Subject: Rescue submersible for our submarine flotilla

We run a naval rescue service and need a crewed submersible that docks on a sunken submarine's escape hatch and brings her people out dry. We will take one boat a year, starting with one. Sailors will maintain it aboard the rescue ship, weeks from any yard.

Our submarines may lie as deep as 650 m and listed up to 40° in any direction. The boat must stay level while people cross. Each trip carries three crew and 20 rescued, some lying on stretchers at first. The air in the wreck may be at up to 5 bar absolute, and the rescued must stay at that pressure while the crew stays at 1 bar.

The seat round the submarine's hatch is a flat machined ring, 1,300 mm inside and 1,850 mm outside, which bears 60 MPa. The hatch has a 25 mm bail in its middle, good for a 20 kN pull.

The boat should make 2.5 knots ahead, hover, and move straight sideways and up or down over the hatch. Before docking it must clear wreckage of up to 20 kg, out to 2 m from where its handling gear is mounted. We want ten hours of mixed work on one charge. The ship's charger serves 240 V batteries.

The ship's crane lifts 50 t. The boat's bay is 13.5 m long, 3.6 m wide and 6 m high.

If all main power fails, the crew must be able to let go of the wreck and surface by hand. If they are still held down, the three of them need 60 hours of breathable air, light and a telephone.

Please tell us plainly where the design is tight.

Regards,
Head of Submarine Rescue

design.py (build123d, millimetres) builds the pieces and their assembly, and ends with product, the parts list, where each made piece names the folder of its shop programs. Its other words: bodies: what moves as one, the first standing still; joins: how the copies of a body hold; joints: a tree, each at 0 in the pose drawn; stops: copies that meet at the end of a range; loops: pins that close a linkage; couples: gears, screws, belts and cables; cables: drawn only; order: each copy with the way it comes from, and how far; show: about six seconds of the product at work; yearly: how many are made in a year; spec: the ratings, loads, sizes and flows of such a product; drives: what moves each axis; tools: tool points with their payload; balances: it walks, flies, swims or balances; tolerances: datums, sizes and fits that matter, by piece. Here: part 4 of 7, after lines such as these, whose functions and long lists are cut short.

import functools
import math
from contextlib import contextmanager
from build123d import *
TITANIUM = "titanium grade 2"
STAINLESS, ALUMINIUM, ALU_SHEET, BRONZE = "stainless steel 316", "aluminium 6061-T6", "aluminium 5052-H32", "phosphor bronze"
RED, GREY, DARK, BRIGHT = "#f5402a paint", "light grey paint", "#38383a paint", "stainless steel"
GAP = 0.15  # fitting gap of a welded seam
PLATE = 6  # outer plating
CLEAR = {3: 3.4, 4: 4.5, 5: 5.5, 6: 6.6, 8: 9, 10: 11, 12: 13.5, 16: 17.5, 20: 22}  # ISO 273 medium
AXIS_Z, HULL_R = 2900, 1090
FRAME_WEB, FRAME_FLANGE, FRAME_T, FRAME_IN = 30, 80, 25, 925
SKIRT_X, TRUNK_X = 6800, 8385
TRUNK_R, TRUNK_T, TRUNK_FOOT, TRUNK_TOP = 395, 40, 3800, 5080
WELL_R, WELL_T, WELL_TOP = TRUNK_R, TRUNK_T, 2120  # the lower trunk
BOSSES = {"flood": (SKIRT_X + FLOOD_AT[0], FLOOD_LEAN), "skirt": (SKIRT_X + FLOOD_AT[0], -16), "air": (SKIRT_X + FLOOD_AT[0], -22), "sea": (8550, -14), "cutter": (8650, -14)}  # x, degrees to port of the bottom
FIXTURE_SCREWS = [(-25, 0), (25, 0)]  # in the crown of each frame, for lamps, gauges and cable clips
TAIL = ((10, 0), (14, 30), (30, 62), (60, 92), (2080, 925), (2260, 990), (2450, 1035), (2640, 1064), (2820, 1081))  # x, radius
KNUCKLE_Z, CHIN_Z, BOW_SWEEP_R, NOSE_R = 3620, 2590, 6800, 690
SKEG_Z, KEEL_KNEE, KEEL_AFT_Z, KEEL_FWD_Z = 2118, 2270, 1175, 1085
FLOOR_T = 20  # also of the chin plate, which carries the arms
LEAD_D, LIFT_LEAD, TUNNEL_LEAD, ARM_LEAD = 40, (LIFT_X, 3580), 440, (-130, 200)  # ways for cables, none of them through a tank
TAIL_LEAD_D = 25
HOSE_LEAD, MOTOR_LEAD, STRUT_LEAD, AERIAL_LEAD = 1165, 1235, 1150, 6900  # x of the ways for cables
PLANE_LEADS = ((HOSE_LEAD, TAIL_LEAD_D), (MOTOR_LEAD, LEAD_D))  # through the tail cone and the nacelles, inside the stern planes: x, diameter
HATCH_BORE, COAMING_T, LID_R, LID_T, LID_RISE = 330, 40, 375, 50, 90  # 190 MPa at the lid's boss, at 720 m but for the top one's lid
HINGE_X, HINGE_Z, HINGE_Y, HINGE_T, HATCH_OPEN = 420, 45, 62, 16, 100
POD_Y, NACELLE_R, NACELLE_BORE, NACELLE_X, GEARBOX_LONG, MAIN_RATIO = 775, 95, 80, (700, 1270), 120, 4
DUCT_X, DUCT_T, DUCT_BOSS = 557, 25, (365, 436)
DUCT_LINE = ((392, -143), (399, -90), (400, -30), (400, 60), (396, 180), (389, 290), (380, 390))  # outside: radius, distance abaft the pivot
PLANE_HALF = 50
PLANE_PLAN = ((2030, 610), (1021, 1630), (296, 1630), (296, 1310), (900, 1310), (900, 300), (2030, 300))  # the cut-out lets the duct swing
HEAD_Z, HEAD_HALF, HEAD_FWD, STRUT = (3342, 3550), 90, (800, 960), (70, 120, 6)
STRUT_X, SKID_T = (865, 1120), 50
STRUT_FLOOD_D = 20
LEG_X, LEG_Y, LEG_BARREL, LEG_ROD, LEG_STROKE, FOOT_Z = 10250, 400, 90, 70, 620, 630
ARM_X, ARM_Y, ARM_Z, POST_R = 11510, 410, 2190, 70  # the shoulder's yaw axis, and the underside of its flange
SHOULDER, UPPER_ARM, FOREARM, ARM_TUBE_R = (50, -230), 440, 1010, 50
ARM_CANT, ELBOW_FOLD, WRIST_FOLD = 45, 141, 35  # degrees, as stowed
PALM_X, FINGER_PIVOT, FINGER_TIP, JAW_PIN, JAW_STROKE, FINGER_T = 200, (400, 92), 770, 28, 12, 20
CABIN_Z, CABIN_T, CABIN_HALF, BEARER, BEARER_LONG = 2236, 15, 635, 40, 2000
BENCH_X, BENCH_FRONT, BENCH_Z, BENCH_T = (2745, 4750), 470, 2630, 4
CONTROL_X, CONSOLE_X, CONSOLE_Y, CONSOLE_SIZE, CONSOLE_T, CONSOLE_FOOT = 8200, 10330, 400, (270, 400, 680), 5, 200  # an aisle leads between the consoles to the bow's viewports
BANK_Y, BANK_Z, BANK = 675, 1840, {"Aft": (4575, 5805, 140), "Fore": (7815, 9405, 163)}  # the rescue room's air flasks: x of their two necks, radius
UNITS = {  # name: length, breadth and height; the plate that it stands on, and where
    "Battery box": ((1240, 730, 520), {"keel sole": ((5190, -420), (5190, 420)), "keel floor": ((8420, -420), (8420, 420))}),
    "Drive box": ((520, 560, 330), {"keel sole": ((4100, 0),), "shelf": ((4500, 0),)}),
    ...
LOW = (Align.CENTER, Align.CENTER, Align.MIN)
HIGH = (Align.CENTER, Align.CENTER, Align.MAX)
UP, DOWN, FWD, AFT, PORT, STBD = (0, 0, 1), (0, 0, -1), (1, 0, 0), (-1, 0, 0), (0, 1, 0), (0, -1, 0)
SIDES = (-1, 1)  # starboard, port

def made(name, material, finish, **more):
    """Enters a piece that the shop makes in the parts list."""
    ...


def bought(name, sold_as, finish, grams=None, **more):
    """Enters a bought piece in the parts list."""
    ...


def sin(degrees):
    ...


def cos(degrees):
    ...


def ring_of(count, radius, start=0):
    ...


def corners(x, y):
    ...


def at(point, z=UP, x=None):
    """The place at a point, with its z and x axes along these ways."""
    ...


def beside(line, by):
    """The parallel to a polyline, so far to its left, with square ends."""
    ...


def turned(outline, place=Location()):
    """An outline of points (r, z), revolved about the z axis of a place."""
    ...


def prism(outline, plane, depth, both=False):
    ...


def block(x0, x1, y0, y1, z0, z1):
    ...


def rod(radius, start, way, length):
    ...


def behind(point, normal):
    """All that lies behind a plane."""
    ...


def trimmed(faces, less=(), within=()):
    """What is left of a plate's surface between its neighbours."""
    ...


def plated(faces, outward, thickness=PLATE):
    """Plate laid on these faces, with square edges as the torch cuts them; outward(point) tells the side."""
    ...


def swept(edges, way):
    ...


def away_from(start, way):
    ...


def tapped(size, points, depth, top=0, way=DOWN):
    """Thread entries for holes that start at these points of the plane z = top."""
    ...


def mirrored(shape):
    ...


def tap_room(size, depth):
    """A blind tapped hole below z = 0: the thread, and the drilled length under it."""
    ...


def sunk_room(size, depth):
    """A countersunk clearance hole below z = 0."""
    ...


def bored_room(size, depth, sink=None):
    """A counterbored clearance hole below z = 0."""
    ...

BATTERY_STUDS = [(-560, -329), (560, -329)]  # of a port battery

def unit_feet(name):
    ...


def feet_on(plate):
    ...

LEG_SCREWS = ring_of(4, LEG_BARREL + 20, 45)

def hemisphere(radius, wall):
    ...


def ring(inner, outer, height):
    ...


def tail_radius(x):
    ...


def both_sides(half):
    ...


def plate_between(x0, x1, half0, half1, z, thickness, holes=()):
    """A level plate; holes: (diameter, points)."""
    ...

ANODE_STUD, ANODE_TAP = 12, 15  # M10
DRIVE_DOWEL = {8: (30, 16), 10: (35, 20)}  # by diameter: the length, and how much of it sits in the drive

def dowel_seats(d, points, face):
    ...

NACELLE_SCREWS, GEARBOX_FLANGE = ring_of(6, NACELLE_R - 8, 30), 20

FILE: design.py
@made("Nacelle", TITANIUM, RED)
def make_nacelle():
    """Along z from its after rim; x is up. It is open to both struts: the hose climbs the upper one, and the lower one's air leaves."""
    with BuildPart() as tube:
        add(ring(NACELLE_BORE, NACELLE_R, NACELLE_X[1] - NACELLE_X[0]))
        with Locations(*[at((x, y, 0), DOWN) for x, y in NACELLE_SCREWS]):
            add(tap_room(8, 18), mode=Mode.SUBTRACT)
        add([rod(d / 2, (0, 0, x - NACELLE_X[0]), way, 120) for x, d, way in ((STRUT_LEAD, TAIL_LEAD_D, FWD), (STRUT_LEAD, TAIL_LEAD_D, AFT), *((*hole, (0, s, 0)) for hole in PLANE_LEADS for s in SIDES))], mode=Mode.SUBTRACT)
    return tube.part


@made("Nacelle nose", TITANIUM, RED)
def make_nacelle_nose():
    return hemisphere(NACELLE_R, PLATE)


@functools.cache
def plane_form(inset, below=0):
    """The upper half of the port stern plane, about z = 0."""
    with BuildPart() as form:
        with BuildSketch(Plane.XY.offset(-10)) as plan:
            Polygon(*beside([*PLANE_PLAN[-1:], *PLANE_PLAN, *PLANE_PLAN[:1]], inset)[1:-1], align=None)
            fillet([v for v in plan.vertices() if v.Y > 1000 and not 800 < v.X < 950], 56 - inset)
            fillet([v for v in plan.vertices() if 1250 < v.Y < 1350 and 850 < v.X < 950], 20 + inset)
        extrude(amount=PLANE_HALF + 10 - inset, dir=UP)
        fillet([e for e in form.edges().group_by(Axis.Z)[-1] if e.center().Y > 500], 44 - inset)
        bevel = Plane(at((PLANE_PLAN[2][0] + 150, 0, PLANE_HALF), (-sin(14), 0, cos(14))))
        split(bisect_by=bevel.offset(-inset), keep=Keep.BOTTOM)
        if not below:
            split(bisect_by=Plane.XY)
    return form.part


@made("Plane skin", TITANIUM, RED)
def make_plane_skin():
    """Port above, starboard below."""
    flush = math.sqrt(NACELLE_R**2 - (PLANE_HALF - PLATE) ** 2) + 0.3
    with BuildPart() as skin:
        add(plane_form(0))
        add(plane_form(PLATE, 10), mode=Mode.SUBTRACT)
        with BuildSketch():
            root = [(x, math.sqrt((tail_radius(x) + 0.05) ** 2 - (flat * (PLANE_HALF - PLATE)) ** 2)) for x, flat in ((800, 0), (945, 0), *((x, 1) for x in range(960, 1750, 60)), (1760, 0), (TAIL[4][0], 0))]
            Polygon((800, 0), *root, (TAIL[4][0], 0), align=None)
            with Locations((NACELLE_X[1] - 300, POD_Y)):
                SlotCenterToCenter(600, 2 * flush)
            with Locations((PLANE_PLAN[4][0], POD_Y)):
                Rectangle(90, 2 * (NACELLE_R + GAP))
        extrude(amount=100, both=True, mode=Mode.SUBTRACT)
    return skin.part


@made("Plane skin twin", TITANIUM, RED)
def make_plane_skin_twin():
    return mirrored(make_plane_skin())


STRUT_RISE = HEAD_Z[0] - AXIS_Z - NACELLE_R - GAP
STRUT_LEAN = math.degrees(math.atan2(STRUT_X[1] - STRUT_X[0], STRUT_RISE))
STRUT_LONG = STRUT_RISE / cos(STRUT_LEAN)
STRUT_COPE = 7  # so far its sides reach down the nacelle


@made("Strut", TITANIUM, RED)
def make_strut():
    """Box tube along z; its head is mitred, and its foot is coped to the nacelle."""
    wide, deep, wall_t = STRUT
    with BuildPart() as strut:
        with BuildSketch(Plane.XY.offset(-100)):
            RectangleRounded(deep, wide, 12)
            RectangleRounded(deep - 2 * wall_t, wide - 2 * wall_t, 12 - wall_t, mode=Mode.SUBTRACT)
        extrude(amount=STRUT_LONG + 200)
        way = (sin(STRUT_LEAN), 0, cos(STRUT_LEAN))
        split(bisect_by=Plane(at(Vector(way) * -STRUT_COPE, way)))
        with Locations(at(Vector(way) * -(NACELLE_R + GAP), (cos(STRUT_LEAN), 0, -sin(STRUT_LEAN)), (0, 1, 0))):
            Cylinder(NACELLE_R + GAP, 4 * deep, mode=Mode.SUBTRACT)
        split(bisect_by=Plane(at((0, 0, STRUT_LONG), way)), keep=Keep.BOTTOM)
    return strut.part


HEAD_BASE_T, STEER_R, STEER_SCREWS, DISC_R, DISC_SCREWS = 20, 75, ring_of(4, 60, 45), 35, ring_of(4, 24, 45)
DISC_DOWEL, DISC_DOWELS = 10, ring_of(4, 24)  # 210 MPa of shear at 1600 N m
HEAD_RISE = HEAD_Z[1] - HEAD_Z[0] - HEAD_BASE_T
HEAD_AFT = 140  # from the pivot


def head_plan(fwd, half=HEAD_HALF):
    with BuildSketch() as plan:
        with Locations((-HEAD_AFT, 0)):
            Rectangle(HEAD_AFT + fwd - DUCT_X, 2 * half, align=(Align.MIN, Align.CENTER))
        fillet(plan.vertices().group_by(Axis.X)[0], half - 15)
    return plan.sketch


@made("Head base", TITANIUM, RED)
def make_head_base():
    """The steering head stands over the duct's pivot."""
    with BuildPart() as base:
        with BuildSketch():
            add(head_plan(HEAD_FWD[1]))
            Circle(DISC_R + 1, mode=Mode.SUBTRACT)
            with Locations((STRUT_X[0] - DUCT_X, 0)):
                Circle(LEAD_D / 2, mode=Mode.SUBTRACT)
        extrude(amount=HEAD_BASE_T)
        with Locations(*[at((x, y, 0), DOWN) for x, y in STEER_SCREWS]):
            add(sunk_room(10, HEAD_BASE_T), mode=Mode.SUBTRACT)
    return base.part


HEAD_SLOPE = Plane(at((HEAD_FWD[1] - DUCT_X - 10, 0, 0), (HEAD_RISE, 0, HEAD_FWD[1] - HEAD_FWD[0])))


HAND_HOLE, HAND_SCREWS, HAND_COVER_T = (140, 120), corners(82, 70), 3  # the way to the actuator's hoses
HAND_AT = Location(HEAD_SLOPE) * Pos(0, 0, 4 + PLATE) * Pos(-115, 0)


@made("Head wall", TITANIUM, RED)
def make_head_wall():
    r = HEAD_HALF - PLATE
    with BuildLine(Plane.XY.offset(GAP)) as line:
        FilletPolyline((500, -r), (PLATE - HEAD_AFT, -r), (PLATE - HEAD_AFT, r), (500, r), radius=r - 15)
    faces = trimmed(swept(line.edges(), (0, 0, HEAD_RISE - PLATE - 2 * GAP)), within=[behind(HEAD_SLOPE.origin, HEAD_SLOPE.z_dir)])
    with BuildPart() as wall_plate:
        add(plated(faces, away_from((0, 0, 0), UP)))
    return wall_plate.part


@made("Head top", TITANIUM, RED)
def make_head_top():
    """Its front is bent down to the base."""
    top = HEAD_RISE - PLATE
    slope = HEAD_SLOPE.offset(4)
    x_at = lambda z: slope.origin.X - (z - slope.origin.Z) * slope.z_dir.Z / slope.z_dir.X
    with BuildLine(Plane.XZ.offset(HEAD_HALF)) as line:
        FilletPolyline((-HEAD_AFT, top), (x_at(top), top), (x_at(GAP), GAP), radius=10)
    with BuildPart() as lid:
        add(plated(swept(line.edges(), (0, 2 * HEAD_HALF, 0)), lambda p: (1, 0, 1)))
        with BuildSketch():
            add(head_plan(HEAD_FWD[1] + 100))
            Circle(STEER_R + 1, mode=Mode.SUBTRACT)
        extrude(amount=HEAD_RISE + 10, mode=Mode.INTERSECT)
        with BuildSketch(Plane(HAND_AT)):
            RectangleRounded(*HAND_HOLE, 20)
            with Locations(*HAND_SCREWS):
                Circle(3)  # M6
        extrude(amount=-PLATE, mode=Mode.SUBTRACT)
    return lid.part


@made("Head cover", TITANIUM, RED)
def make_head_cover():
    with BuildPart() as cover:
        with BuildSketch():
            RectangleRounded(HAND_HOLE[0] + 50, HAND_HOLE[1] + 45, 12)
            with Locations(*HAND_SCREWS):
                Circle(CLEAR[6] / 2, mode=Mode.SUBTRACT)
        extrude(amount=HAND_COVER_T)
    return cover.part


STEERING, STEER_DISC = "hydraulic rotary actuator 1500 N m, 60 degrees, with load-holding valves and angle sensor", HEAD_Z[0] + HEAD_BASE_T - AXIS_Z - DUCT_BOSS[1]


@bought("Steering case", STEERING, RED, 26000, threads=tapped(10, STEER_SCREWS, 24, 0, UP))
def make_steering_case():
    with BuildPart() as case:
        add(turned([(DISC_R + 0.05, 0), (STEER_R, 0), (STEER_R, 285), (STEER_R - 10, 295), (0, 295), (0, 60), (DISC_R + 0.05, 60)]))
        with Locations(*STEER_SCREWS):
            Cylinder(5, 24, align=LOW, mode=Mode.SUBTRACT)
    return case.part


@bought("Steering shaft", STEERING, BRIGHT, 2500, threads=tapped(12, DISC_SCREWS, 24, -STEER_DISC, UP))
def make_steering_shaft():
    with BuildPart() as shaft:
        with Locations((0, 0, -STEER_DISC)):
            Cylinder(DISC_R, STEER_DISC + 59.95, align=LOW)
            with Locations(*DISC_SCREWS):
                Cylinder(6, 24, align=LOW, mode=Mode.SUBTRACT)
            with Locations(*DISC_DOWELS):
                Cylinder(DISC_DOWEL / 2 + 0.01, 24, align=LOW, mode=Mode.SUBTRACT)
    return shaft.part


@bought("Duct dowel", "dowel pin like ISO 8735, 10 p6 x 90, with extracting thread", BRIGHT, 54, material=STAINLESS)
def make_duct_dowel():
    r = DISC_DOWEL / 2 + 0.012
    return turned([(0, 0), (r, 0), (r, 88), (r - 0.6, 90), (0, 90)])


@made("Skid", TITANIUM, RED)
def make_skid():
    """Carries the duct's lower pivot; its top is z = 0. The lower strut floods and drains through it, and so bears no sea pressure."""
    with BuildPart() as skid:
        with BuildSketch():
            with Locations((155, 0)):
                SlotOverall(510, 130)
        extrude(amount=-SKID_T)
        Cylinder(BIG["bush"], BIG["pocket"], align=HIGH, mode=Mode.SUBTRACT)
        with Locations((STRUT_X[0] - DUCT_X, 0)):
            Hole(STRUT_FLOOD_D / 2)
    return skid.part


@functools.cache
def duct_form(inset):
    """Solid, along x, and run on past both lips."""
    line = beside([(r, x) for r, x in DUCT_LINE], inset)
    ends = [Vector(a) + (Vector(a) - Vector(b)) * 0.5 for a, b in ((line[0], line[1]), (line[-1], line[-2]))]
    return turned([(0, ends[0].Y), (ends[0].X, ends[0].Y), *line[1:-1], (ends[1].X, ends[1].Y), (0, ends[1].Y)], at((0, 0, 0), AFT, DOWN))


DUCT_BOSS_R = 55


@made("Duct half", TITANIUM, RED)
def make_duct_half():
    with BuildPart() as half:
        add(duct_form(0))
        add(block(-DUCT_LINE[-1][1], -DUCT_LINE[0][1], -500, 500, 0, 500), mode=Mode.INTERSECT)
        add(duct_form(DUCT_T), mode=Mode.SUBTRACT)
        Hole(DUCT_BOSS_R + GAP)
    return half.part


@made("Duct boss", TITANIUM, RED)
def make_duct_boss():
    with BuildPart() as boss:
        add(turned([(0, DUCT_BOSS[0]), (DUCT_BOSS_R - 2, DUCT_BOSS[0]), (DUCT_BOSS_R, DUCT_BOSS[0] + 2), (DUCT_BOSS_R, DUCT_BOSS[1] - 1), (DUCT_BOSS_R - 1, DUCT_BOSS[1]), (0, DUCT_BOSS[1])]))
        with Locations(*[(x, y, DUCT_BOSS[1]) for x, y in DISC_SCREWS]):
            Hole(CLEAR[12] / 2)
        with Locations(*[(x, y, DUCT_BOSS[1]) for x, y in DISC_DOWELS]):
            Hole(DISC_DOWEL / 2)
    return boss.part


# ---------------------------------------------------------------- legs
LEG, LEG_NOSE, LEG_LONG = f"hydraulic cylinder 160/140 x {LEG_STROKE}, with load-holding valve, 40 bar relief valve and position sensor", 95, 700
FOOT_T, LEG_BASE = 40, KEEL_FWD_Z - FLOOR_T
ROD_END = FOOT_Z + FOOT_T - LEG_BASE


@bought("Leg barrel", LEG, RED, 62000)
def make_leg_barrel():
    with BuildPart() as barrel_body:
        add(turned([(LEG_ROD + 0.05, -LEG_NOSE), (LEG_BARREL + 5, -LEG_NOSE), (LEG_BARREL + 5, -20), (LEG_BARREL + 35, -20), (LEG_BARREL + 35, 0), (LEG_BARREL, 0), (LEG_BARREL, LEG_LONG),
                    (0, LEG_LONG), (0, LEG_STROKE + 60), (80, LEG_STROKE + 60), (80, 0), (LEG_ROD + 0.05, 0)]))
        with Locations(*LEG_SCREWS):
            Hole(CLEAR[12] / 2)
    return barrel_body.part


@bought("Leg rod", LEG, BRIGHT, 58000, threads=tapped(20, [(0, 0)], 40, ROD_END, UP))
def make_leg_rod():
    return turned([(0, ROD_END + 40), (10, ROD_END + 40), (10, ROD_END), (LEG_ROD, ROD_END), (LEG_ROD, LEG_STROKE), (79.95, LEG_STROKE), (79.95, LEG_STROKE + 60), (0, LEG_STROKE + 60)])


@made("Foot", STAINLESS, DARK)
def make_foot():
    return turned([(17, 0), (131, 0), (138, 4), (140, 9), (140, 19), (138, 24), (131, 28), (85, FOOT_T), (11, FOOT_T), (11, 22), (17, 22)])


# A vane actuator of width b, bore R and core r gives 21 MPa x b x (R^2 - r^2) / 2 for each vane. Big: two vanes, 55 x 52 x 30, 2080 N m;
# yaw: two, 85 x 47 x 30, 2330 N m; small: two, 40 x 31 x 18, 530 N m; roll: one, 60 x 32 x 20, 390 N m.
BIG = dict(case=65, long=75, core=30, sunk=6, disc=DISC_R, proud=22, size=12, screws=DISC_SCREWS, dowel=DISC_DOWEL, dowels=DISC_DOWELS, half=65, round=85, nose=145, tall=62.5, bush=37, pocket=24, cheek=85, cap=18)
SMALL = dict(case=39.9, long=60, core=18, sunk=10, disc=28, proud=8, size=8, screws=ring_of(4, 19, 45), dowel=8, dowels=ring_of(4, 19), half=50, round=55, nose=115, tall=52, bush=30, pocket=18, cheek=48, cap=14)
YAW = dict(BIG, case=55, long=110, proud=45)
ROLL = dict(SMALL, long=170, core=20, sunk=-0.5, disc=38, proud=24, size=10, screws=ring_of(4, 27, 45), dowel=10, dowels=ring_of(4, 27))
CASE_SCREWS, CASE_DOWELS, YAW_SCREWS, YAW_DOWELS = (ring_of(4, r, start) for r in (56, 47) for start in (0, 45))
SIDE_PLAY = 2
BIG_ACTUATOR = "hydraulic double-vane actuator 130 x 75, 1600 N m at 210 bar, with load-holding valves and potentiometer"
YAW_ACTUATOR = "hydraulic double-vane actuator 110 x 110, 1600 N m at 210 bar, with load-holding valves and potentiometer"
SMALL_ACTUATOR = "hydraulic double-vane actuator 80 x 60, 350 N m at 210 bar, with load-holding valves, rotary union and potentiometer"
ROLL_ACTUATOR = "hydraulic vane actuator 80 x 170, 350 N m at 210 bar, 270 degrees, on taper roller bearings for a moment of 800 N m, with load-holding valves, rotary union and potentiometer"
WRIST_UNIT = "hydraulic wrist motor 170 N m, 30 rpm, with rotary union and 33 kN jaw piston"
SIDE_THREADS = [{"male": False, "d": 10, "pitch": 1.5, "from": [s * SMALL["case"], 0, -30], "to": [s * 22, 0, -30]} for s in SIDES]


def vane_core(kit, proud, play=0):
    """The shaft's form: its flange, and the core that runs through the case, whose face is z = 0."""
    disc, core, step, end = kit["disc"] + play, kit["core"] + play, -kit["sunk"] - play, 8 - kit["long"] - play
    return turned([(0, proud), (disc, proud), (disc, step), (core, step), (core, end), (0, end)])


def vane_case(kit, screws, dowels, face):
    """Four screws hold it by one end, and four dowels take its torque."""
    with BuildPart() as case:
        Cylinder(kit["case"], kit["long"], align=HIGH)
        add(vane_core(kit, 1, 0.05), mode=Mode.SUBTRACT)
        with Locations(*[face * Pos(x, y) for x, y in screws]):
            Cylinder(4, 20, align=HIGH, mode=Mode.SUBTRACT)
        add(dowel_seats(kit["dowel"], dowels, face), mode=Mode.SUBTRACT)
    return case.part


def vane_shaft(kit, proud):
    with BuildPart() as shaft:
        add(vane_core(kit, proud))
        with Locations(*[(x, y, proud) for x, y in kit["screws"]]):
            Cylinder(kit["size"] / 2, 2 * kit["size"], align=HIGH, mode=Mode.SUBTRACT)
        add(dowel_seats(kit["dowel"], kit["dowels"], Pos(0, 0, proud)), mode=Mode.SUBTRACT)
    return shaft.part


def output_threads(kit, proud):
    return tapped(kit["size"], kit["screws"], 2 * kit["size"], proud)


@bought("Big actuator", BIG_ACTUATOR, DARK, 5200, threads=tapped(8, CASE_SCREWS, 20, -BIG["long"], UP))
def make_big_actuator():
    return vane_case(BIG, CASE_SCREWS, CASE_DOWELS, at((0, 0, -BIG["long"]), DOWN))


@bought("Big output", BIG_ACTUATOR, BRIGHT, 2100, threads=output_threads(BIG, BIG["proud"]))
def make_big_output():
    return vane_shaft(BIG, BIG["proud"])


@bought("Yaw actuator", YAW_ACTUATOR, DARK, 5000, threads=tapped(8, YAW_SCREWS, 20))
def make_yaw_actuator():
    return vane_case(YAW, YAW_SCREWS, YAW_DOWELS, Location())


@bought("Yaw output", YAW_ACTUATOR, BRIGHT, 3600, threads=output_threads(YAW, YAW["proud"]))
def make_yaw_output():
    return vane_shaft(YAW, YAW["proud"])


def small_case(kit):
    """Two screws enter it from the sides, where the fixed vanes or the bearing head stand."""
    with BuildPart() as case:
        Cylinder(kit["case"], kit["long"], align=HIGH)
        add([vane_core(kit, 1, 0.05), *(rod(5, (s * 22, 0, -30), (s, 0, 0), 30) for s in SIDES)], mode=Mode.SUBTRACT)
    return case.part


@bought("Small actuator", SMALL_ACTUATOR, DARK, 1600, threads=SIDE_THREADS)
def make_small_actuator():
    return small_case(SMALL)


@bought("Small output", SMALL_ACTUATOR, BRIGHT, 800, threads=output_threads(SMALL, SMALL["proud"]))
def make_small_output():
    return vane_shaft(SMALL, SMALL["proud"])


@bought("Roll actuator", ROLL_ACTUATOR, DARK, 4200, threads=SIDE_THREADS)
def make_roll_actuator():
    return small_case(ROLL)


@bought("Roll output", ROLL_ACTUATOR, BRIGHT, 2400, threads=output_threads(ROLL, ROLL["proud"]))
def make_roll_output():
    return vane_shaft(ROLL, ROLL["proud"])

WRIST_OUT, CROSSHEAD_X, CROSSHEAD_R, PALM_BASE = PALM_X - SMALL["nose"], FINGER_PIVOT[0] - 18, 50, 80
CROSSHEAD_BACK = CROSSHEAD_X - 45


@bought("Wrist motor", WRIST_UNIT, DARK, 1900, threads=SIDE_THREADS)
def make_wrist_motor():
    return small_case(SMALL)


@bought("Wrist shaft", WRIST_UNIT, BRIGHT, 1700, threads=output_threads(SMALL, WRIST_OUT))
def make_wrist_shaft():
    with BuildPart() as shaft:
        add(vane_shaft(SMALL, WRIST_OUT))
        add(turned([(0, 0), (22, 0), (22, 20 + JAW_STROKE), (10.05, 20 + JAW_STROKE), (10.05, WRIST_OUT), (0, WRIST_OUT)]), mode=Mode.SUBTRACT)
    return shaft.part


@bought("Jaw piston", WRIST_UNIT, BRIGHT, 700, threads=tapped(12, [(0, 0)], 24, CROSSHEAD_BACK - SMALL["nose"]))
def make_jaw_piston():
    end = CROSSHEAD_BACK - SMALL["nose"]
    return turned([(0, 0), (21.95, 0), (21.95, 20), (10, 20), (10, end), (6, end), (6, end - 24), (0, end - 24)])


def trunnion(kit):
    """The idle side's pivot, bolted like the actuator's output; its outer face is z = 0."""
    r, long = kit["bush"] - 3.2, kit["pocket"] + SIDE_PLAY - 1  # 0.3 of play is left when the bush is pressed in and wet
    with BuildPart() as pin:
        add(turned([(0, 0), (r, 0), (r, 1 - long), (r - 1, -long), (0, -long)]))
        with Locations(*kit["screws"]):
            Hole(kit["size"] / 2)
    return pin.part


def bush(kit):
    r, long = kit["bush"] + 0.045, kit["pocket"]
    return turned([(r - 2.5, 0), (r, 0), (r, 1 - long), (r - 0.6, -long), (r - 3.045, -long), (r - 3.045, -0.5)])


@made("Big trunnion", STAINLESS, BRIGHT)
def make_big_trunnion():
    return trunnion(BIG)


@made("Small trunnion", STAINLESS, BRIGHT)
def make_small_trunnion():
    return trunnion(SMALL)


@made("Big bush", "acetal (POM)", "black plastic")
def make_big_bush():
    return bush(BIG)


@made("Small bush", "acetal (POM)", "black plastic")
def make_small_bush():
    return bush(SMALL)


def case_face(kit):
    """y of the actuator's face in its knuckle."""
    return kit["half"] + SIDE_PLAY - kit["proud"]


def knuckle(kit, socket, depth):
    """Holds a joint's actuator in a bore from +y and its bush from -y, and the next link in its nose."""
    half = kit["half"]
    with BuildPart() as body:
        with BuildSketch(Plane.XZ):
            waist = math.sqrt(kit["round"] ** 2 - kit["tall"] ** 2)
            Circle(kit["round"])
            Rectangle(kit["nose"], 2 * kit["tall"], align=(Align.MIN, Align.CENTER))
            fillet([v for v in vertices() if abs(v.X - waist) < 0.01], 14)
        extrude(amount=half, both=True)
        add(rod(kit["case"] + 0.15, (0, case_face(kit) - kit["long"], 0), PORT, 200), mode=Mode.SUBTRACT)
        add(rod(kit["bush"], (0, kit["pocket"] - half, 0), STBD, 50), mode=Mode.SUBTRACT)
        add(rod(socket, (kit["nose"] - depth, 0, 0), FWD, depth), mode=Mode.SUBTRACT)
    return body.part


SOCKET, CROSS_X, CROSS_D = 70, BIG["nose"] - 32, 12.2
BIG_PORT, LINK_PORT, SMALL_PORT, MOTOR_PORT = (30, 0), 22, (22, -4), 14  # where the hoses go to the actuators
BIG_WAY, LINK_WAY, SMALL_WAY, MOTOR_WAY = 24, 20, 17, 14  # bores for twelve, eight, six and four hoses of 5, with their sensors' wires
ONWARD_WAY, ONWARD_Y, ONWARD_RISE = 22, 28, 50  # the elbow's hoses leave the shoulder leaning forward, clear of the turret's deck: bore, place across, degrees from the link
ONWARD_PORT = at((0, ONWARD_Y, 0), (cos(ONWARD_RISE), 0, sin(ONWARD_RISE)))


@made("Big knuckle", ALUMINIUM, DARK)
def make_big_knuckle():
    with BuildPart() as body:
        add(knuckle(BIG, ARM_TUBE_R + 0.15, SOCKET))
        with Locations(*[at((x, -BIG["half"], z), STBD) for x, z in CASE_SCREWS]):
            add(bored_room(8, 60), mode=Mode.SUBTRACT)
        add([rod(CLEAR[12] / 2, (CROSS_X, 0, 0), UP, 70), rod(6, (CROSS_X, 0, 0), DOWN, 70)], mode=Mode.SUBTRACT)  # M12 across the link
        add([rod(BIG_WAY / 2, (*BIG_PORT, -100), UP, 200), rod(LINK_WAY / 2, (0, LINK_PORT, 0), FWD, 100)], mode=Mode.SUBTRACT)
        with Locations(ONWARD_PORT):
            Cylinder(ONWARD_WAY / 2, 100, align=LOW, mode=Mode.SUBTRACT)
        add([rod(BIG["dowel"] / 2, (x, 0, z), STBD, BIG["half"]) for x, z in CASE_DOWELS], mode=Mode.SUBTRACT)
    return body.part


@made("Small knuckle", ALUMINIUM, DARK)
def make_small_knuckle():
    with BuildPart() as body:
        add(knuckle(SMALL, SMALL["case"] + 0.15, SMALL["long"]))
        with Locations((0, case_face(SMALL) - 30, 0), (SMALL["nose"] - 30, 0, 0)):
            Hole(CLEAR[10] / 2)
        add([rod(SMALL_WAY / 2, (*SMALL_PORT, 0), UP, 100), rod(MOTOR_WAY / 2, (0, MOTOR_PORT, 0), FWD, 100)], mode=Mode.SUBTRACT)
    return body.part


CHEEK_BOSS, CAP_SPIGOT = 6, 12
BIG_CHEEK = ((125, 85), (95, 115), (-150, 115), (-215, 70)), [(-185, -24), (-185, 24)], 16  # half outline, screws and their size
CHEEK_DOWEL, CHEEK_DOWELS, CHEEK_DOWEL_IN = (16, 100), [(-193, -56), (-193, 56)], 25  # they carry a big joint's 1700 N m into the block: 15 kN each, 76 MPa of shear
SMALL_CHEEK = ((70, 40), (20, 85), (-110, 100), (-220, 70)), [(-190, -40), (-190, 40)], 10


def cheek(kit, outline, screws, size):
    """One side of a fork; its inner face is z = 0."""
    t = kit["cheek"]
    with BuildPart() as plate:
        with BuildSketch():
            Polygon(*both_sides(outline), align=None)
        extrude(amount=t, dir=UP)
        Cylinder(kit["disc"] + 12, t + CHEEK_BOSS, align=LOW)
        with Locations(*[(x, y, t + CHEEK_BOSS) for x, y in kit["screws"]]):
            add(bored_room(kit["size"], t + CHEEK_BOSS, t + CHEEK_BOSS - 1.5 * kit["size"]), mode=Mode.SUBTRACT)
        with Locations(*[(x, y, t) for x, y in screws]):
            add(bored_room(size, t), mode=Mode.SUBTRACT)
        with Locations(*kit["dowels"]):
            Hole(kit["dowel"] / 2)
        Hole(CAP_SPIGOT / 2)
        if kit is BIG:
            with Locations(*CHEEK_DOWELS):
                Hole(CHEEK_DOWEL[0] / 2)
    return plate.part


def pivot_cap(kit):
    """It is pressed on a cheek's boss, over the screws."""
    r, high, spigot = kit["disc"] + 12, kit["cap"], CAP_SPIGOT / 2 + 0.04
    return turned([(0, high), (r - 2, high), (r, high - 2), (r, 0), (spigot, 0), (spigot, 1 - CAP_SPIGOT), (spigot - 1, -CAP_SPIGOT), (0, -CAP_SPIGOT)])


@made("Elbow cap", "acetal (POM)", "#38383a plastic")
def make_elbow_cap():
    return pivot_cap(BIG)


@made("Wrist cap", "acetal (POM)", "#38383a plastic")
def make_wrist_cap():
    return pivot_cap(SMALL)


@made("Big cheek", ALUMINIUM, DARK)
def make_big_cheek():
    return cheek(BIG, *BIG_CHEEK)


@made("Small cheek", ALUMINIUM, DARK)
def make_small_cheek():
    return cheek(SMALL, *SMALL_CHEEK)


def fork_core(kit, outline, screws, size, inner=()):
    """The block between a fork's cheeks, in the joint's frame."""
    half = kit["half"] + SIDE_PLAY
    with BuildPart() as core:
        with BuildSketch(Plane.XZ) as profile:
            Polygon(*outline, align=None)
            if inner:
                fillet([v for v in profile.vertices() if (round(v.X), round(v.Y)) in inner], 12)
        extrude(amount=half, both=True)
        with Locations(*[at((x, s * half, z), (0, s, 0)) for x, z in screws for s in SIDES]):
            add(tap_room(size, 1.75 * size), mode=Mode.SUBTRACT)
        if kit is BIG:
            with Locations(*[at((x, s * half, z), (0, s, 0)) for x, z in CHEEK_DOWELS for s in SIDES]):
                Cylinder(CHEEK_DOWEL[0] / 2, CHEEK_DOWEL_IN + 3, align=HIGH, mode=Mode.SUBTRACT)
    return core.part


@bought("Cheek dowel", "dowel pin like ISO 8735, 16 p6 x 100, with extracting thread", DARK, 155, material=STAINLESS)
def make_cheek_dowel():
    r, long = CHEEK_DOWEL[0] / 2 + 0.013, CHEEK_DOWEL[1]
    return turned([(0, 0), (r - 1, 0), (r, 2), (r, long), (4, long), (4, long - 12), (0, long - 12)])


YAW_PLATE_T = 20
TURRET_TOP, TURRET_DECK, TURRET_FACE, ELBOW_FACE, CORE_BACK = -SHOULDER[1] - YAW["proud"], 145, -92, -157, -215
PACK_Z, PACK_SCREWS = -50, [(-25, -10), (25, -10)]
TURRET_ANODE = at((-150, -40, -100), DOWN)
HOSE_SLOT, TURRET_SLOT_X, TURRET_SLOT_Z = 26, -172, -12  # the shoulder's hose loop swings in a slot: its width, the centre of its round end, and its roof
YAW_RING, YAW_INNER, YAW_OUTER = (36, 62, 88), ring_of(6, 49, 30), ring_of(6, 75)  # bore, race and rim; the screws of its two rings
YAW_BEARING = "crossed roller ring 72 x 176 x 25, stainless, sealed, for a moment of 3 kN m"  # the arm and its load ask 1.55


@bought("Yaw outer ring", YAW_BEARING, DARK, 2100, threads=tapped(8, YAW_OUTER, 20))
def make_yaw_outer_ring():
    """Its top is z = 0."""
    _, race, rim = YAW_RING
    with BuildPart() as ring_body:
        add(turned([(race, 0), (rim, 0), (rim, -23), (race, -23), (race, -17), (race + 4, -17), (race + 4, -8), (race, -8)]))
        with Locations(*YAW_OUTER):
            Cylinder(4, 20, align=HIGH, mode=Mode.SUBTRACT)
    return ring_body.part


@bought("Yaw inner ring", YAW_BEARING, DARK, 1400)
def make_yaw_inner_ring():
    bore, race, foot = YAW_RING[0], YAW_RING[1] - 0.05, YAW_PLATE_T - YAW["proud"]
    with BuildPart() as ring_body:
        add(turned([(bore, -1), (race, -1), (race, -8.05), (race + 4, -8.05), (race + 4, -16.95), (race, -16.95), (race, foot), (bore, foot)]))
        with Locations(*[(x, y, -1) for x, y in YAW_INNER]):
            add(bored_room(10, -foot), mode=Mode.SUBTRACT)
    return ring_body.part


@made("Turret", ALUMINIUM, DARK)
def make_turret():
    with BuildPart() as turret:
        add(fork_core(BIG, [(CORE_BACK, -100), (TURRET_FACE, -100), (TURRET_FACE, TURRET_DECK), (25, TURRET_DECK), (25, TURRET_TOP), (-130, TURRET_TOP), (-150, 100), (CORE_BACK, 70)], *BIG_CHEEK[1:], [(TURRET_FACE, TURRET_DECK), (-150, 100)]))
        with Locations((-SHOULDER[0], 0, TURRET_TOP)):
            for d, points in ((CLEAR[12], YAW["screws"]), (YAW["dowel"], YAW["dowels"])):
                with Locations(*points):
                    Cylinder(d / 2, TURRET_TOP - TURRET_DECK, align=HIGH, mode=Mode.SUBTRACT)
            with Locations(*YAW_INNER):
                add(tap_room(10, 25), mode=Mode.SUBTRACT)
        with Locations(TURRET_ANODE):
            add(tap_room(10, ANODE_TAP), mode=Mode.SUBTRACT)
        add([rod(CLEAR[12] / 2, (CORE_BACK, y, PACK_Z + z), FWD, 130) for y, z in PACK_SCREWS], mode=Mode.SUBTRACT)
        with BuildSketch(Plane.XY.offset(TURRET_SLOT_Z)):
            SlotCenterPoint((TURRET_FACE, 0), (TURRET_SLOT_X, 0), HOSE_SLOT)
        extrude(amount=-100, mode=Mode.SUBTRACT)
    return turret.part


ARM_BOLT_R, ARM_PILOT = 34, (15, 8)
ARM_BOLTS, ARM_DOWELS = ring_of(4, ARM_BOLT_R, 45), ring_of(4, ARM_BOLT_R)  # the dowels carry the forearm's twist; block and upper arm are reamed together, as a marked pair


@made("Elbow block", ALUMINIUM, DARK)
def make_elbow_block():
    with BuildPart() as core:
        add(fork_core(BIG, [(CORE_BACK, -78), (-188, -78), (ELBOW_FACE, -48), (ELBOW_FACE, 70), (-150, 100), (CORE_BACK, 70)], *BIG_CHEEK[1:], [(ELBOW_FACE, 70)]))
        with Locations(*[at((ELBOW_FACE, y, z), FWD) for y, z in ARM_BOLTS]):
            add(bored_room(12, 60), mode=Mode.SUBTRACT)
        add(rod(ARM_PILOT[0] + 0.15, (CORE_BACK, 0, 0), FWD, 60), mode=Mode.SUBTRACT)
        add([rod(BIG["dowel"] / 2, (CORE_BACK, y, z), FWD, 60) for y, z in ARM_DOWELS], mode=Mode.SUBTRACT)
    return core.part


WRIST_BACK, WRIST_WEB, WRIST_POCKET = -220, 50, 37
WRIST_SLOT_X = -143  # the floor of the slot in the pocket's wall, in which the wrist's hose loop swings


@made("Wrist block", ALUMINIUM, DARK)
def make_wrist_block():
    with BuildPart() as core:
        add(fork_core(SMALL, [(WRIST_BACK, -66), (-110, -80), (-75, -73), (-75, 73), (-110, 80), (WRIST_BACK, 66)], *SMALL_CHEEK[1:]))
        add(rod(WRIST_POCKET, (WRIST_BACK + WRIST_WEB, 0, 0), FWD, 100), mode=Mode.SUBTRACT)
        for d, points in ((CLEAR[10], ROLL["screws"]), (ROLL["dowel"], ROLL["dowels"]), (LINK_WAY, [(0, 0)])):
            add([rod(d / 2, (WRIST_BACK, y, z), FWD, 60) for y, z in points], mode=Mode.SUBTRACT)
        add(block(WRIST_SLOT_X, 0, -HOSE_SLOT / 2, HOSE_SLOT / 2, 0, 100), mode=Mode.SUBTRACT)
    return core.part


LINK_START = BIG["nose"] - SOCKET
UPPER_LONG = UPPER_ARM + CORE_BACK - LINK_START
FORE_LONG, ROLL_LONG = FOREARM + WRIST_BACK - ROLL["proud"] - LINK_START, ROLL["long"] + 15


@made("Upper arm", STAINLESS, BRIGHT)
def make_upper_arm():
    """Along z; its bolt circle is clocked for the elbow's cant, to either side."""
    r, (pilot, long) = ARM_TUBE_R, ARM_PILOT
    with BuildPart() as link:
        add(turned([(0, 0), (r - 1, 0), (r, 1), (r, UPPER_LONG), (pilot, UPPER_LONG), (pilot, UPPER_LONG + long - 1), (pilot - 1, UPPER_LONG + long), (0, UPPER_LONG + long)]))
        with Locations(*[(x, y, UPPER_LONG) for x, y in ring_of(4, ARM_BOLT_R, 45 + ARM_CANT)]):
            add(tap_room(12, 24), mode=Mode.SUBTRACT)
        with Locations(*[(x, y, UPPER_LONG) for x, y in ring_of(4, ARM_BOLT_R, ARM_CANT)]):
            Cylinder(BIG["dowel"] / 2, DRIVE_DOWEL[BIG["dowel"]][1] + 2, align=HIGH, mode=Mode.SUBTRACT)
        with Locations(at((0, 0, CROSS_X - LINK_START), FWD)):
            Hole(CROSS_D / 2)
    return link.part


@made("Forearm", STAINLESS, BRIGHT)
def make_forearm():
    """Along z."""
    with BuildPart() as tube:
        add(ring(40, ARM_TUBE_R, FORE_LONG - ROLL_LONG))
        with Locations(at((0, 0, CROSS_X - LINK_START), FWD)):
            Hole(CROSS_D / 2)
    return tube.part


@made("Roll housing", STAINLESS, BRIGHT)
def make_roll_housing():
    """Welded to the forearm's far end; the roll actuator lies in its bore, against the shoulder."""
    r, seat = ROLL["case"] + 0.1, -ROLL["long"]
    with BuildPart() as housing:
        add(turned([(r + 1, 0), (ARM_TUBE_R, 0), (ARM_TUBE_R, -ROLL_LONG), (39.4, -ROLL_LONG), (39.4, -ROLL_LONG - 10), (33, -ROLL_LONG - 10), (33, seat - 0.3), (r, seat - 0.3), (r, -1)]))
        with Locations(at((0, 0, -30), FWD)):
            Hole(CLEAR[10] / 2)
    return housing.part


PALM_HALF, JAW_SLOT, FINGER_BORE = 55, FINGER_T / 2 + 0.5, 16.1  # the slots take the fingers' plate as it is rolled


@made("Palm", ALUMINIUM, DARK)
def make_palm():
    end, inside = FINGER_PIVOT[0] + 25, PALM_X + PALM_BASE
    with BuildPart() as palm:
        with BuildSketch(Plane.XZ) as profile:
            Polygon(*both_sides([(PALM_X, 70), (PALM_X + 50, 120), (end, 120), (end, 66), (inside, 66)]), align=None)
            fillet([v for v in profile.vertices() if abs(v.X - inside) < 0.01], 14)
        extrude(amount=PALM_HALF, both=True)
        add(block(end - 70, end, -JAW_SLOT, JAW_SLOT, -130, 130), mode=Mode.SUBTRACT)
        with Locations(*[at((FINGER_PIVOT[0], 0, s * FINGER_PIVOT[1]), PORT) for s in SIDES]):
            Hole(8)
        for d, points in ((CLEAR[8], SMALL["screws"]), (SMALL["dowel"], SMALL["dowels"]), (21, [(0, 0)])):
            add([rod(d / 2, (PALM_X, y, z), FWD, PALM_BASE) for y, z in points], mode=Mode.SUBTRACT)
    return palm.part


@made("Crosshead", STAINLESS, DARK)
def make_crosshead():
    with BuildPart() as head:
        with BuildSketch(Plane.XZ):
            with Locations((CROSSHEAD_X, 0)):
                Circle(CROSSHEAD_R)
            split(bisect_by=Plane.YZ.offset(CROSSHEAD_BACK))
        extrude(amount=30, both=True)
        add(block(CROSSHEAD_BACK + 28, 500, -JAW_SLOT, JAW_SLOT, -60, 60), mode=Mode.SUBTRACT)
        with Locations(*[at((FINGER_PIVOT[0], 0, s * JAW_PIN), PORT) for s in SIDES]):
            Hole(6)
        add(rod(CLEAR[12] / 2, (CROSSHEAD_BACK, 0, 0), FWD, 28), mode=Mode.SUBTRACT)
    return head.part


@made("Finger", STAINLESS, DARK)
def make_finger():
    """The upper one; its forked lever takes a pin of the crosshead."""
    x, z = FINGER_PIVOT
    with BuildPart() as finger:
        with BuildSketch(Plane.XZ):
            with BuildLine():
                ThreePointArc((x + 60, z + 14), (x + 220, z - 8), (FINGER_TIP, 18))
                Polyline((FINGER_TIP, 18), (FINGER_TIP, 1), (FINGER_TIP - 35, 1))
                ThreePointArc((FINGER_TIP - 35, 1), (x + 220, z - 42), (x + 110, z - 26))
                Polyline((x + 110, z - 26), (x + 80, z - 52), (x + 50, z - 38), (x + 20, z - 38), (x + 16, JAW_PIN - 12), (x - 16, JAW_PIN - 12), (x - 22, z), (x, z + 22), (x + 60, z + 14))
            make_face()
            with Locations(FINGER_PIVOT):
                Circle(23)
                Circle(FINGER_BORE / 2, mode=Mode.SUBTRACT)
            with Locations((x, JAW_PIN - 10)):
                SlotCenterToCenter(26, 12.2, rotation=90, mode=Mode.SUBTRACT)
        extrude(amount=FINGER_T / 2, both=True)
    return finger.part


@bought("Finger pin", "dowel pin 16 u6 x 110, bronze", "bronze", 194, material=BRONZE)
def make_finger_pin():
    return turned([(0, -55), (7.2, -55), (8.02, -53), (8.02, 53), (7.2, 55), (0, 55)])


@bought("Jaw pin", "dowel pin 12 u6 x 60, bronze", "bronze", 60, material=BRONZE)
def make_jaw_pin():
    return turned([(0, -30), (5.3, -30), (6.02, -28), (6.02, 28), (5.3, 30), (0, 30)])


POST_FLANGE_T, POST_BOLTS = 20, corners(76, 76)
POST_LONG = CHIN_Z - FLOOR_T - ARM_Z - POST_FLANGE_T


@made("Post", TITANIUM, RED)
def make_post():
    return ring(POST_R - 10, POST_R, POST_LONG)


def square_plate(side, thickness, bore, holes):
    with BuildPart() as plate:
        with BuildSketch():
            RectangleRounded(side, side, 6)
            Circle(bore, mode=Mode.SUBTRACT)
            with Locations(*POST_BOLTS):
                Circle(holes / 2, mode=Mode.SUBTRACT)
        extrude(amount=thickness)
    return plate.part


@made("Post flange", TITANIUM, RED)
def make_post_flange():
    return square_plate(236, POST_FLANGE_T, YAW["case"] + 0.5, CLEAR[12])


YAW_PLATE = (190, YAW_PLATE_T, DISC_R + 0.5, 12)  # side, thickness, bore, and M12 for the post


@made("Yaw plate", STAINLESS, DARK)
def make_yaw_plate():
    with BuildPart() as plate:
        add(square_plate(*YAW_PLATE))
        with Locations(*[at((x, y, 0), DOWN) for x, y in YAW_SCREWS], *[(x, y, YAW_PLATE_T) for x, y in YAW_OUTER]):
            add(sunk_room(8, YAW_PLATE_T), mode=Mode.SUBTRACT)
        with Locations(*YAW_DOWELS):
            Hole(YAW["dowel"] / 2)
    return plate.part


PACK_R, PACK_LONG, BANK_SCREWS = 82, 330, [(-78, 0), (78, 0)]
BANK_THREADS = [{"male": False, "d": 5, "pitch": 0.8, "from": [s * PACK_R, 0, PACK_LONG / 2 + z], "to": [s * (PACK_R - 12), 0, PACK_LONG / 2 + z]} for s in SIDES for z, _ in BANK_SCREWS]


@bought("Valve pack", "seven-function hydraulic manifold with lock valves, 210 bar", DARK, 18000, threads=tapped(12, PACK_SCREWS, 26, 0, UP) + BANK_THREADS)
def make_valve_pack():
    with BuildPart() as pack:
        with BuildSketch():
            RegularPolygon(PACK_R, 8, major_radius=False, rotation=22.5)
        extrude(amount=PACK_LONG)
        with Locations(*PACK_SCREWS):
            Cylinder(6, 26, align=LOW, mode=Mode.SUBTRACT)
        add([rod(2.5, thread["to"], (thread["from"][0], 0, 0), 12) for thread in BANK_THREADS], mode=Mode.SUBTRACT)
    return pack.part


@bought("Valve bank", "bank of proportional valves, 24 V 100 mA coils, oil filled", BRIGHT, 750)
def make_valve_bank():
    with BuildPart() as bank:
        Box(240, 20, 3, align=LOW)
        with GridLocations(52, 0, 5, 1):
            Box(36, 60, 9, align=LOW)
        with Locations(*BANK_SCREWS):
            Hole(CLEAR[5] / 2)
    return bank.part


# ---------------------------------------------------------------- outfit
BASE_T = 12


def unit(name, body):
    """A bought unit on its base plate, which four screws hold down."""
    length, breadth, _ = UNITS[name][0]
    with BuildPart() as whole:
        Box(length, breadth, BASE_T, align=LOW)
        add(body)
        with Locations(*unit_feet(name)):
            Cylinder(CLEAR[12] / 2, 2 * BASE_T + 2, mode=Mode.SUBTRACT)
    return whole.part


def cased(name):
    """A case with a bolted lid."""
    length, breadth, height = UNITS[name][0]
    with BuildPart() as case:
        with BuildSketch():
            RectangleRounded(length - 90, breadth - 20, 15)
        extrude(amount=height - 30)
        with BuildSketch(Plane.XY.offset(height - 30)):
            RectangleRounded(length - 74, breadth, 22)
        extrude(amount=30)
    return unit(name, case.part)


def bottle(name):
    """A gas bottle with its valve, strapped in two saddles."""
    length, _, height = UNITS[name][0]
    r, half = (height - 30) / 2, length / 2 - 40
    shoulder = [(r * cos(a), r * sin(a)) for a in (0, 20, 40, 60, 78)]
    outline = [(0, -half), *[(u, 0.6 * (r - v) - half) for u, v in shoulder[::-1]], *[(u, half - 70 - r + v) for u, v in shoulder], (25, half - 70), (25, half), (0, half)]
    with BuildPart() as body:
        add(turned(outline, at((0, 0, r + 25), FWD)))
        with Locations((-half / 2, 0, 0), (half / 3, 0, 0)):
            Box(50, 2 * r + 10, r + 25, align=LOW)
    return unit(name, body.part)


def pumped(name):
    """An oil-filled motor, its pump, a valve block and a compensator."""
    length, breadth, height = UNITS[name][0]
    with BuildPart() as body:
        with Locations(at((0, -breadth / 2 + 20, 150), PORT)):
            Cylinder(130, breadth * 0.55, align=LOW)
            Cylinder(75, breadth - 60, align=LOW)
        with Locations((0, breadth / 2 - 130, 0)):
            Box(length - 110, 200, height - 60, align=LOW)
            Cylinder(70, height, align=LOW)
        with Locations((0, -breadth / 4, 0)):
            Box(180, 200, 100, align=LOW)
    return unit(name, body.part)


FORK_POCKET, FORK_X, FORK_Z = (170, 60), 300, 125
STUD_SLOT, STUD_SHOULDER = (18, 58), 16  # a slot's width at its end and at its mouth


@bought("Battery box", "oil-filled lead-acid battery box 60 V 400 Ah with fuse, monitor and fork pockets", "#30343a paint", 1250000)
def make_battery_box():
    """Drawn for the port side. A fork truck sets it down and pushes it home: two flared slots find their shoulder screws from 20 off, with 4 to spare under the heads."""
    (end, mouth), edge = STUD_SLOT, -UNITS["Battery box"][0][1] / 2 - BATTERY_STUDS[0][1]
    with BuildPart() as battery:
        add(cased("Battery box"))
        with Locations(*[(s * FORK_X, 0, FORK_Z) for s in SIDES]):
            Box(FORK_POCKET[0], 800, FORK_POCKET[1], mode=Mode.SUBTRACT)
        with Locations(*[(x, y - 20, BASE_T) for x, y in BATTERY_STUDS]):
            Box(90, 80, 40, align=LOW, mode=Mode.SUBTRACT)
        with BuildSketch():
            with Locations(*BATTERY_STUDS):
                Circle(end / 2)
                Polygon((end / 2, 0), (-end / 2, 0), (-end / 2, -8), (-mouth / 2, edge), (mouth / 2, edge), (end / 2, -8), align=None)
        extrude(amount=BASE_T, mode=Mode.SUBTRACT)
    return battery.part


@bought("Shoulder screw", "shoulder screw ISO 7379 16 x 16, M12, A4", BRIGHT, 76, threads=[{"male": True, "d": 12, "pitch": 1.75, "from": [0, 0, 0], "to": [0, 0, -18]}])
def make_shoulder_screw():
    top = STUD_SHOULDER + 11
    with BuildPart() as stud:
        add(turned([(0, -18), (6, -18), (6, 0), (8, 0), (8, STUD_SHOULDER), (12, STUD_SHOULDER), (12, top), (0, top)]))
        with BuildSketch(Plane.XY.offset(top)):
            RegularPolygon(4, 6, major_radius=False)
        extrude(amount=-6, mode=Mode.SUBTRACT)
    return stud.part


@bought("Drive box", "oil-filled drive box: main contactor, three inverters 240 V 90 A, two fused outlets 240 V 40 A, charging inlet, 24 V 2 kW converter, oil compensator", "#23508c paint", 170000)
def make_drive_box():
    return cased("Drive box")


@bought("Hydraulic pack", "hydraulic power pack 240 V 7.5 kW, constant-power piston pump from 75 l/min at 40 bar to 18 l/min at 210 bar, with 24 V starter, valve block and compensator", "#23508c paint", 190000)
def make_hydraulic_pack():
    return pumped("Hydraulic pack")


@bought("Skirt pump", "sea-water dewatering and ballast pump 240 V 7.5 kW, 90 bar, suction DN 25, with 24 V starter, five-way valve block and overboard outlet", "#2c7a4a paint", 180000)
def make_skirt_pump():
    return pumped("Skirt pump")


@bought("Air bottle", "air bottle 55 l, 400 bar, with stop valve and cradle", GREY, 190000)
def make_air_bottle():
    return bottle("Air bottle")


# The rescue room has a bank of its own: 306 l at 400 bar are 100 m3 of free air, of which the room takes 78 and the well and skirt 17, for 6 bar.
NECK_BLOCK, NECK_SCREWS = (30, 60, 96), [(0, -32), (0, 32)]


def flask(aft, fwd, radius):
    """Held by a block on each neck; it hangs over a battery, and goes in and out by that one's door. Drawn for the port side."""
    half = (fwd - aft) / 2
    dome = [(radius * sin(a), half - 25 - radius + radius * cos(a)) for a in range(10, 91, 10)]
    line = [(0, half), (20, half), (20, dome[0][1]), *dome]
    with BuildPart() as body:
        add(turned([*line, *[(r, -z) for r, z in line[::-1]]], at((0, 0, 0), FWD)))
        with Locations((-half, 0), (half, 0)):
            Box(*NECK_BLOCK)
        add([rod(CLEAR[12] / 2, (s * half, -radius, z), PORT, 2 * radius) for s in SIDES for _, z in NECK_SCREWS], mode=Mode.SUBTRACT)
    return body.part


@bought("Aft air flask", "carbon-wrapped air flask 55 l, 400 bar, for 1000 m, with stop valve and neck mounts", "black plastic", 66000)
def make_aft_air_flask():
    return flask(*BANK["Aft"])


@bought("Fore air flask", "carbon-wrapped air flask 98 l, 400 bar, for 1000 m, with stop valve and neck mounts", "black plastic", 108000)
def make_fore_air_flask():
    return flask(*BANK["Fore"])


def hanger_plate():
    with BuildPart() as hanger:
        with BuildSketch(Plane.YZ):
            with Locations((-NECK_BLOCK[1] / 2, -55)):
                Rectangle(120, 400, align=(Align.MAX, Align.MIN))
            with Locations((-BANK_Y, AXIS_Z - BANK_Z)):
                Circle(HULL_R + 0.05, mode=Mode.SUBTRACT)
        extrude(amount=NECK_BLOCK[0] / 2, both=True)
    return hanger.part


@made("Flask hanger", TITANIUM, GREY)
def make_flask_hanger():
    """Welded under the shell; its origin is on the flask's axis."""
    with BuildPart() as hanger:
        add(hanger_plate())
        with Locations(*[at((0, -NECK_BLOCK[1] / 2, z), PORT) for _, z in NECK_SCREWS]):
            add(tap_room(12, 24), mode=Mode.SUBTRACT)
    return hanger.part


@bought("Oxygen bottle", "oxygen bottle 25 l, 200 bar, with stop valve, reducer to 10 bar, flow fuse and cradle", "#3f7fd0 paint", 60000)
def make_oxygen_bottle():
    return bottle("Oxygen bottle")


@bought("Scrubber", "carbon dioxide scrubber with lithium hydroxide cartridge for 200 man-hours, 24 V 25 W fan, oxygen dosing valve and breathing manifold", BRIGHT, 70000)
def make_scrubber():
    return unit("Scrubber", turned([(0, 0), (160, 0), (160, 500), (170, 500), (170, 520), (70, 540), (70, UNITS["Scrubber"][0][2]), (0, UNITS["Scrubber"][0][2])]))


@bought("Emergency battery", "sealed emergency battery 24 V 200 Ah with charger and fuses", "#30343a paint", 110000)
def make_emergency_battery():
    return cased("Emergency battery")


@bought("Gas panel", "gas panel: gauges, oxygen flow meter, air reducer with inlet, exhaust and 6.6 bar relief valves, and a 400 bar hand-blow valve under a sealed guard", GREY, 24000)
def make_gas_panel():
    return cased("Gas panel")


@bought("Release pump", "hydraulic hand pump 400 bar with tank, gauge, two-way selector, lever stowed under a sealed guard, and 24 V 1 W hatch lamp", DARK, 9000)
def make_release_pump():
    """It draws from the cabin, so it works against the sea as well as the pistons of the release bolts and the rope cutter."""
    with BuildPart() as pump:
        add(cased("Release pump"))
        with Locations((40, 50, UNITS["Release pump"][0][2])):
            Cylinder(11, 20, align=LOW)  # the hatch lamp
    return pump.part


FIXTURE_T, FIXTURE_HALF, DIAL_R = 8, 16, 50


def fixture(body):
    """It hangs under a frame's crown, on a foot that is curved to the flange; z points down."""
    with BuildPart() as whole:
        Box(FRAME_FLANGE, 40, FIXTURE_T, align=LOW)
        add(rod(FRAME_IN - 0.02, (-FRAME_FLANGE, 0, FRAME_IN), FWD, 2 * FRAME_FLANGE), mode=Mode.INTERSECT)
        add(body)
        with Locations(*FIXTURE_SCREWS):
            Hole(CLEAR[6] / 2)
    return whole.part


@bought("Cabin lamp", "LED cabin lamp 24 V 4 W, sealed, for 10 bar", "white plastic", 350)
def make_cabin_lamp():
    return fixture(block(-FIXTURE_HALF, FIXTURE_HALF, -100, 100, FIXTURE_T, 40))


@bought("Intercom", "intercom and underwater telephone station 24 V 3 W, with sound-powered back-up, for 10 bar", DARK, 700)
def make_intercom():
    return fixture(block(-FIXTURE_HALF, FIXTURE_HALF, -80, 80, FIXTURE_T, 75))


def gauge():
    return fixture(rod(DIAL_R, (-FIXTURE_HALF, 0, DIAL_R + FIXTURE_T - 3), FWD, 2 * FIXTURE_HALF))


@bought("Depth gauge", "depth gauge 0 to 1000 m, dial 100, with 24 V transmitter", BRIGHT, 900)
def make_depth_gauge():
    return gauge()


@bought("Skirt gauge", "pressure gauge 0 to 100 bar absolute, dial 100, with fine scale to 10 bar", BRIGHT, 800)
def make_skirt_gauge():
    return gauge()

@bought("Crew seat", "crew seat with harness, on a pedestal", "#2a3a5c plastic", 22000)
def make_crew_seat():
    with BuildPart() as seat:
        Cylinder(45, 340, align=LOW)
        with BuildSketch(Plane.XZ) as side:
            Polygon((-200, UNITS["Crew seat"][0][2]), (-170, 330), (200, 330), (200, 410), (-100, 400), (-140, UNITS["Crew seat"][0][2]), align=None)
            fillet(side.vertices(), 20)
        extrude(amount=160, both=True)
    return unit("Crew seat", seat.part)


BEARER_SCREWS = (200, 1000, 1800)
FLOOR_BEARER = math.sqrt((FRAME_IN - 0.1) ** 2 - (AXIS_Z - CABIN_Z + BEARER) ** 2) - BEARER / 2
BENCH_BEARER = math.sqrt((FRAME_IN - 0.1) ** 2 - (AXIS_Z - BENCH_Z + BEARER) ** 2) - BEARER / 2
CABIN_TOP = CABIN_Z + CABIN_T


@made("Bearer", TITANIUM, GREY)
def make_bearer():
    """Carries floor or bench along the frames; its top is z = 0."""
    with BuildPart() as bar:
        Box(BEARER_LONG, BEARER, BEARER, align=(Align.MIN, Align.CENTER, Align.MAX))
        with Locations(*[(x, 0) for x in BEARER_SCREWS]):
            add(tap_room(8, 18), mode=Mode.SUBTRACT)
    return bar.part


def bearer_screws(starts, y):
    return [(x + u, s * y) for x in starts for u in BEARER_SCREWS for s in SIDES]


BENCH_FOOT = BENCH_FRONT - 35
# The exchange ballast: 1270 l go down in five tanks, and are pumped into the submarine as the rescued come aboard. With the capsules that is 1.85 t.
BENCH_TANK, BENCH_TANK_LONG, SPIGOT_R, SPIGOT_Y = ((480, 8), (645, 8), (765, 150), (820, 250), (820, 370), (480, 370)), 1880, 14, 515  # its section above the floor
BILGE_TANK, BILGE_X, BILGE_PUMP = ((550, 0), (550, -65), (300, -200), (80, -245)), (3250, 6150), (5900, 70)  # its half section below the floor; the pump's x and radius
BENCH_TANKS = [Pos(x + BEARER_LONG / 2, 0, CABIN_TOP) * Rot(0, 0, turn) for x in BENCH_X for turn in (180, 0)]
BENCH_TANK_FEET = [(s * (BENCH_TANK_LONG / 2 + 25), 530) for s in SIDES]
BILGE_SCREWS = [(x, s * 300) for x in (3400, 4700, 6000) for s in SIDES]
# The bilge tank is located by its pump, and each bench tank by its spigot. Polyethylene strays in length, so the other holes leave room all round.
TANK_FLOAT, BENCH_TANK_FOOT_T, TANK_WASHER = 3, 14, (4.5, 14, 3)  # that room; a foot's thickness; bore, rim and thickness of the washer that covers the hole
TANK_HOLE = 8 + 2 * TANK_FLOAT


def under_bench_tanks(points):
    return [tuple((place * Pos(x, y)).position)[:2] for place in BENCH_TANKS for x, y in points]


@bought("Bench tank", "polyethylene water tank 180 l, with filler cap, cock and outlet spigot", "white plastic", 14000)
def make_bench_tank():
    with BuildPart() as tank:
        add(prism(BENCH_TANK, Plane.YZ, BENCH_TANK_LONG / 2, both=True))
        with Locations(*[(x, y + 20) for x, y in BENCH_TANK_FEET]):
            Box(70, 130, BENCH_TANK_FOOT_T, align=LOW)
        with Locations(*BENCH_TANK_FEET):
            Hole(TANK_HOLE / 2)
        add(rod(SPIGOT_R, (0, SPIGOT_Y, BASE_T), DOWN, BASE_T + CABIN_T + 20))
    return tank.part


@bought("Bilge tank", "polyethylene water tank 550 l, with sealed inlets, flush hand pump and 6 m of drain hose", "white plastic", 38000, threads=tapped(8, BILGE_SCREWS, 16))
def make_bilge_tank():
    with BuildPart() as tank:
        add(prism([*BILGE_TANK, *[(-y, z) for y, z in BILGE_TANK[::-1]]], Plane.YZ.offset(BILGE_X[0]), BILGE_X[1] - BILGE_X[0]))
        with Locations((BILGE_PUMP[0], 0)):
            Cylinder(BILGE_PUMP[1], CABIN_T, align=LOW)
        with Locations(*BILGE_SCREWS):
            Cylinder(4, 16, align=HIGH, mode=Mode.SUBTRACT)
        with Locations(*under_bench_tanks([(0, SPIGOT_Y)])):
            Cylinder(SPIGOT_R + 0.1, 25, align=HIGH, mode=Mode.SUBTRACT)
    return tank.part


@bought("Tank washer", "extra large washer ISO 7094 M8, 9 x 28 x 3, A4", BRIGHT, 13, material=STAINLESS)
def make_tank_washer():
    return ring(*TANK_WASHER)


HATCH_WAY, SWITCH_TURN, SWITCH_GAP = TRUNK_R + 10, 45, 4  # radius of the floor's opening; the hatch switch's bearing, and its gap to the lid's rim
SWITCH_BRACKET, SWITCH_HEAD, SWITCH_SCREWS = (50, 70, 4), (26, 12), [(30, -20), (30, 20)]  # the bracket's foot, breadth and thickness; the head's breadth and height
SWITCH_AT, SWITCH_DROP = Pos(SKIRT_X, 0, CABIN_TOP) * Rot(0, 0, SWITCH_TURN) * Pos(HATCH_WAY, 0), CABIN_TOP - WELL_TOP - COAMING_T - 9  # its head looks at the rim 9 above the coaming


@bought("Hatch switch", "inductive safety switch 24 V, range 6 on all metals, for 10 bar, on its slotted angle bracket", DARK, 360)
def make_hatch_switch():
    """It proves that the lower hatch is down, so that the well's relief valve cannot draw on the rescue room."""
    (foot, wide, thick), (broad, high) = SWITCH_BRACKET, SWITCH_HEAD
    back, low = -SWITCH_GAP, -SWITCH_DROP - high / 2
    with BuildPart() as switch:
        with BuildSketch(Plane.XZ):
            Polygon((foot, 0), (foot, thick), (back - thick, thick), (back - thick, low), (back, low), (back, 0), align=None)
        extrude(amount=wide / 2, both=True)
        add(block(LID_R + SWITCH_GAP - HATCH_WAY, back, -broad / 2, broad / 2, low, low + high))
        with BuildSketch():
            with Locations(*SWITCH_SCREWS):
                SlotCenterToCenter(SWITCH_GAP, CLEAR[8])
        extrude(amount=thick, mode=Mode.SUBTRACT)
    return switch.part


@made("Rescue floor", ALU_SHEET, "aluminium")
def make_rescue_floor():
    holes = [(CLEAR[8], bearer_screws(BENCH_X, FLOOR_BEARER)), (TANK_HOLE, BILGE_SCREWS), (8, bearer_screws(BENCH_X, BENCH_FOOT) + under_bench_tanks(BENCH_TANK_FEET)), (12, feet_on("rescue floor")),
             (2 * (SPIGOT_R + TANK_FLOAT), under_bench_tanks([(0, SPIGOT_Y)])), (2 * BILGE_PUMP[1] + 2, [(BILGE_PUMP[0], 0)]), (8, [tuple((SWITCH_AT * Pos(x, y)).position)[:2] for x, y in SWITCH_SCREWS])]
    with BuildPart() as floor:
        add(plate_between(BENCH_X[0], BOSSES["flood"][0] - 30, CABIN_HALF, CABIN_HALF, CABIN_Z, CABIN_T, holes))
        with Locations((SKIRT_X, 0, CABIN_Z)):
            Cylinder(HATCH_WAY, 40, mode=Mode.SUBTRACT)
            Box(HINGE_X + 150, 300, 40, align=(Align.MAX, Align.CENTER, Align.CENTER), mode=Mode.SUBTRACT)
    return floor.part


LADDER_X, LADDER_TOP, LADDER_WIDE, LADDER_T, LADDER_FEET = TRUNK_X - 255, 3780, 360, 8, [(50, -110), (50, 110)]
STILE, STAY_Z, STAY_T, STAY_SCREWS = 70, (LADDER_TOP - 60, TRUNK_FOOT + 60), 10, [(s * 152, LADDER_TOP - 30) for s in SIDES]
CONSOLE_FEET = [(x, s * 165) for x in (-45, 35 - CONSOLE_FOOT) for s in SIDES]
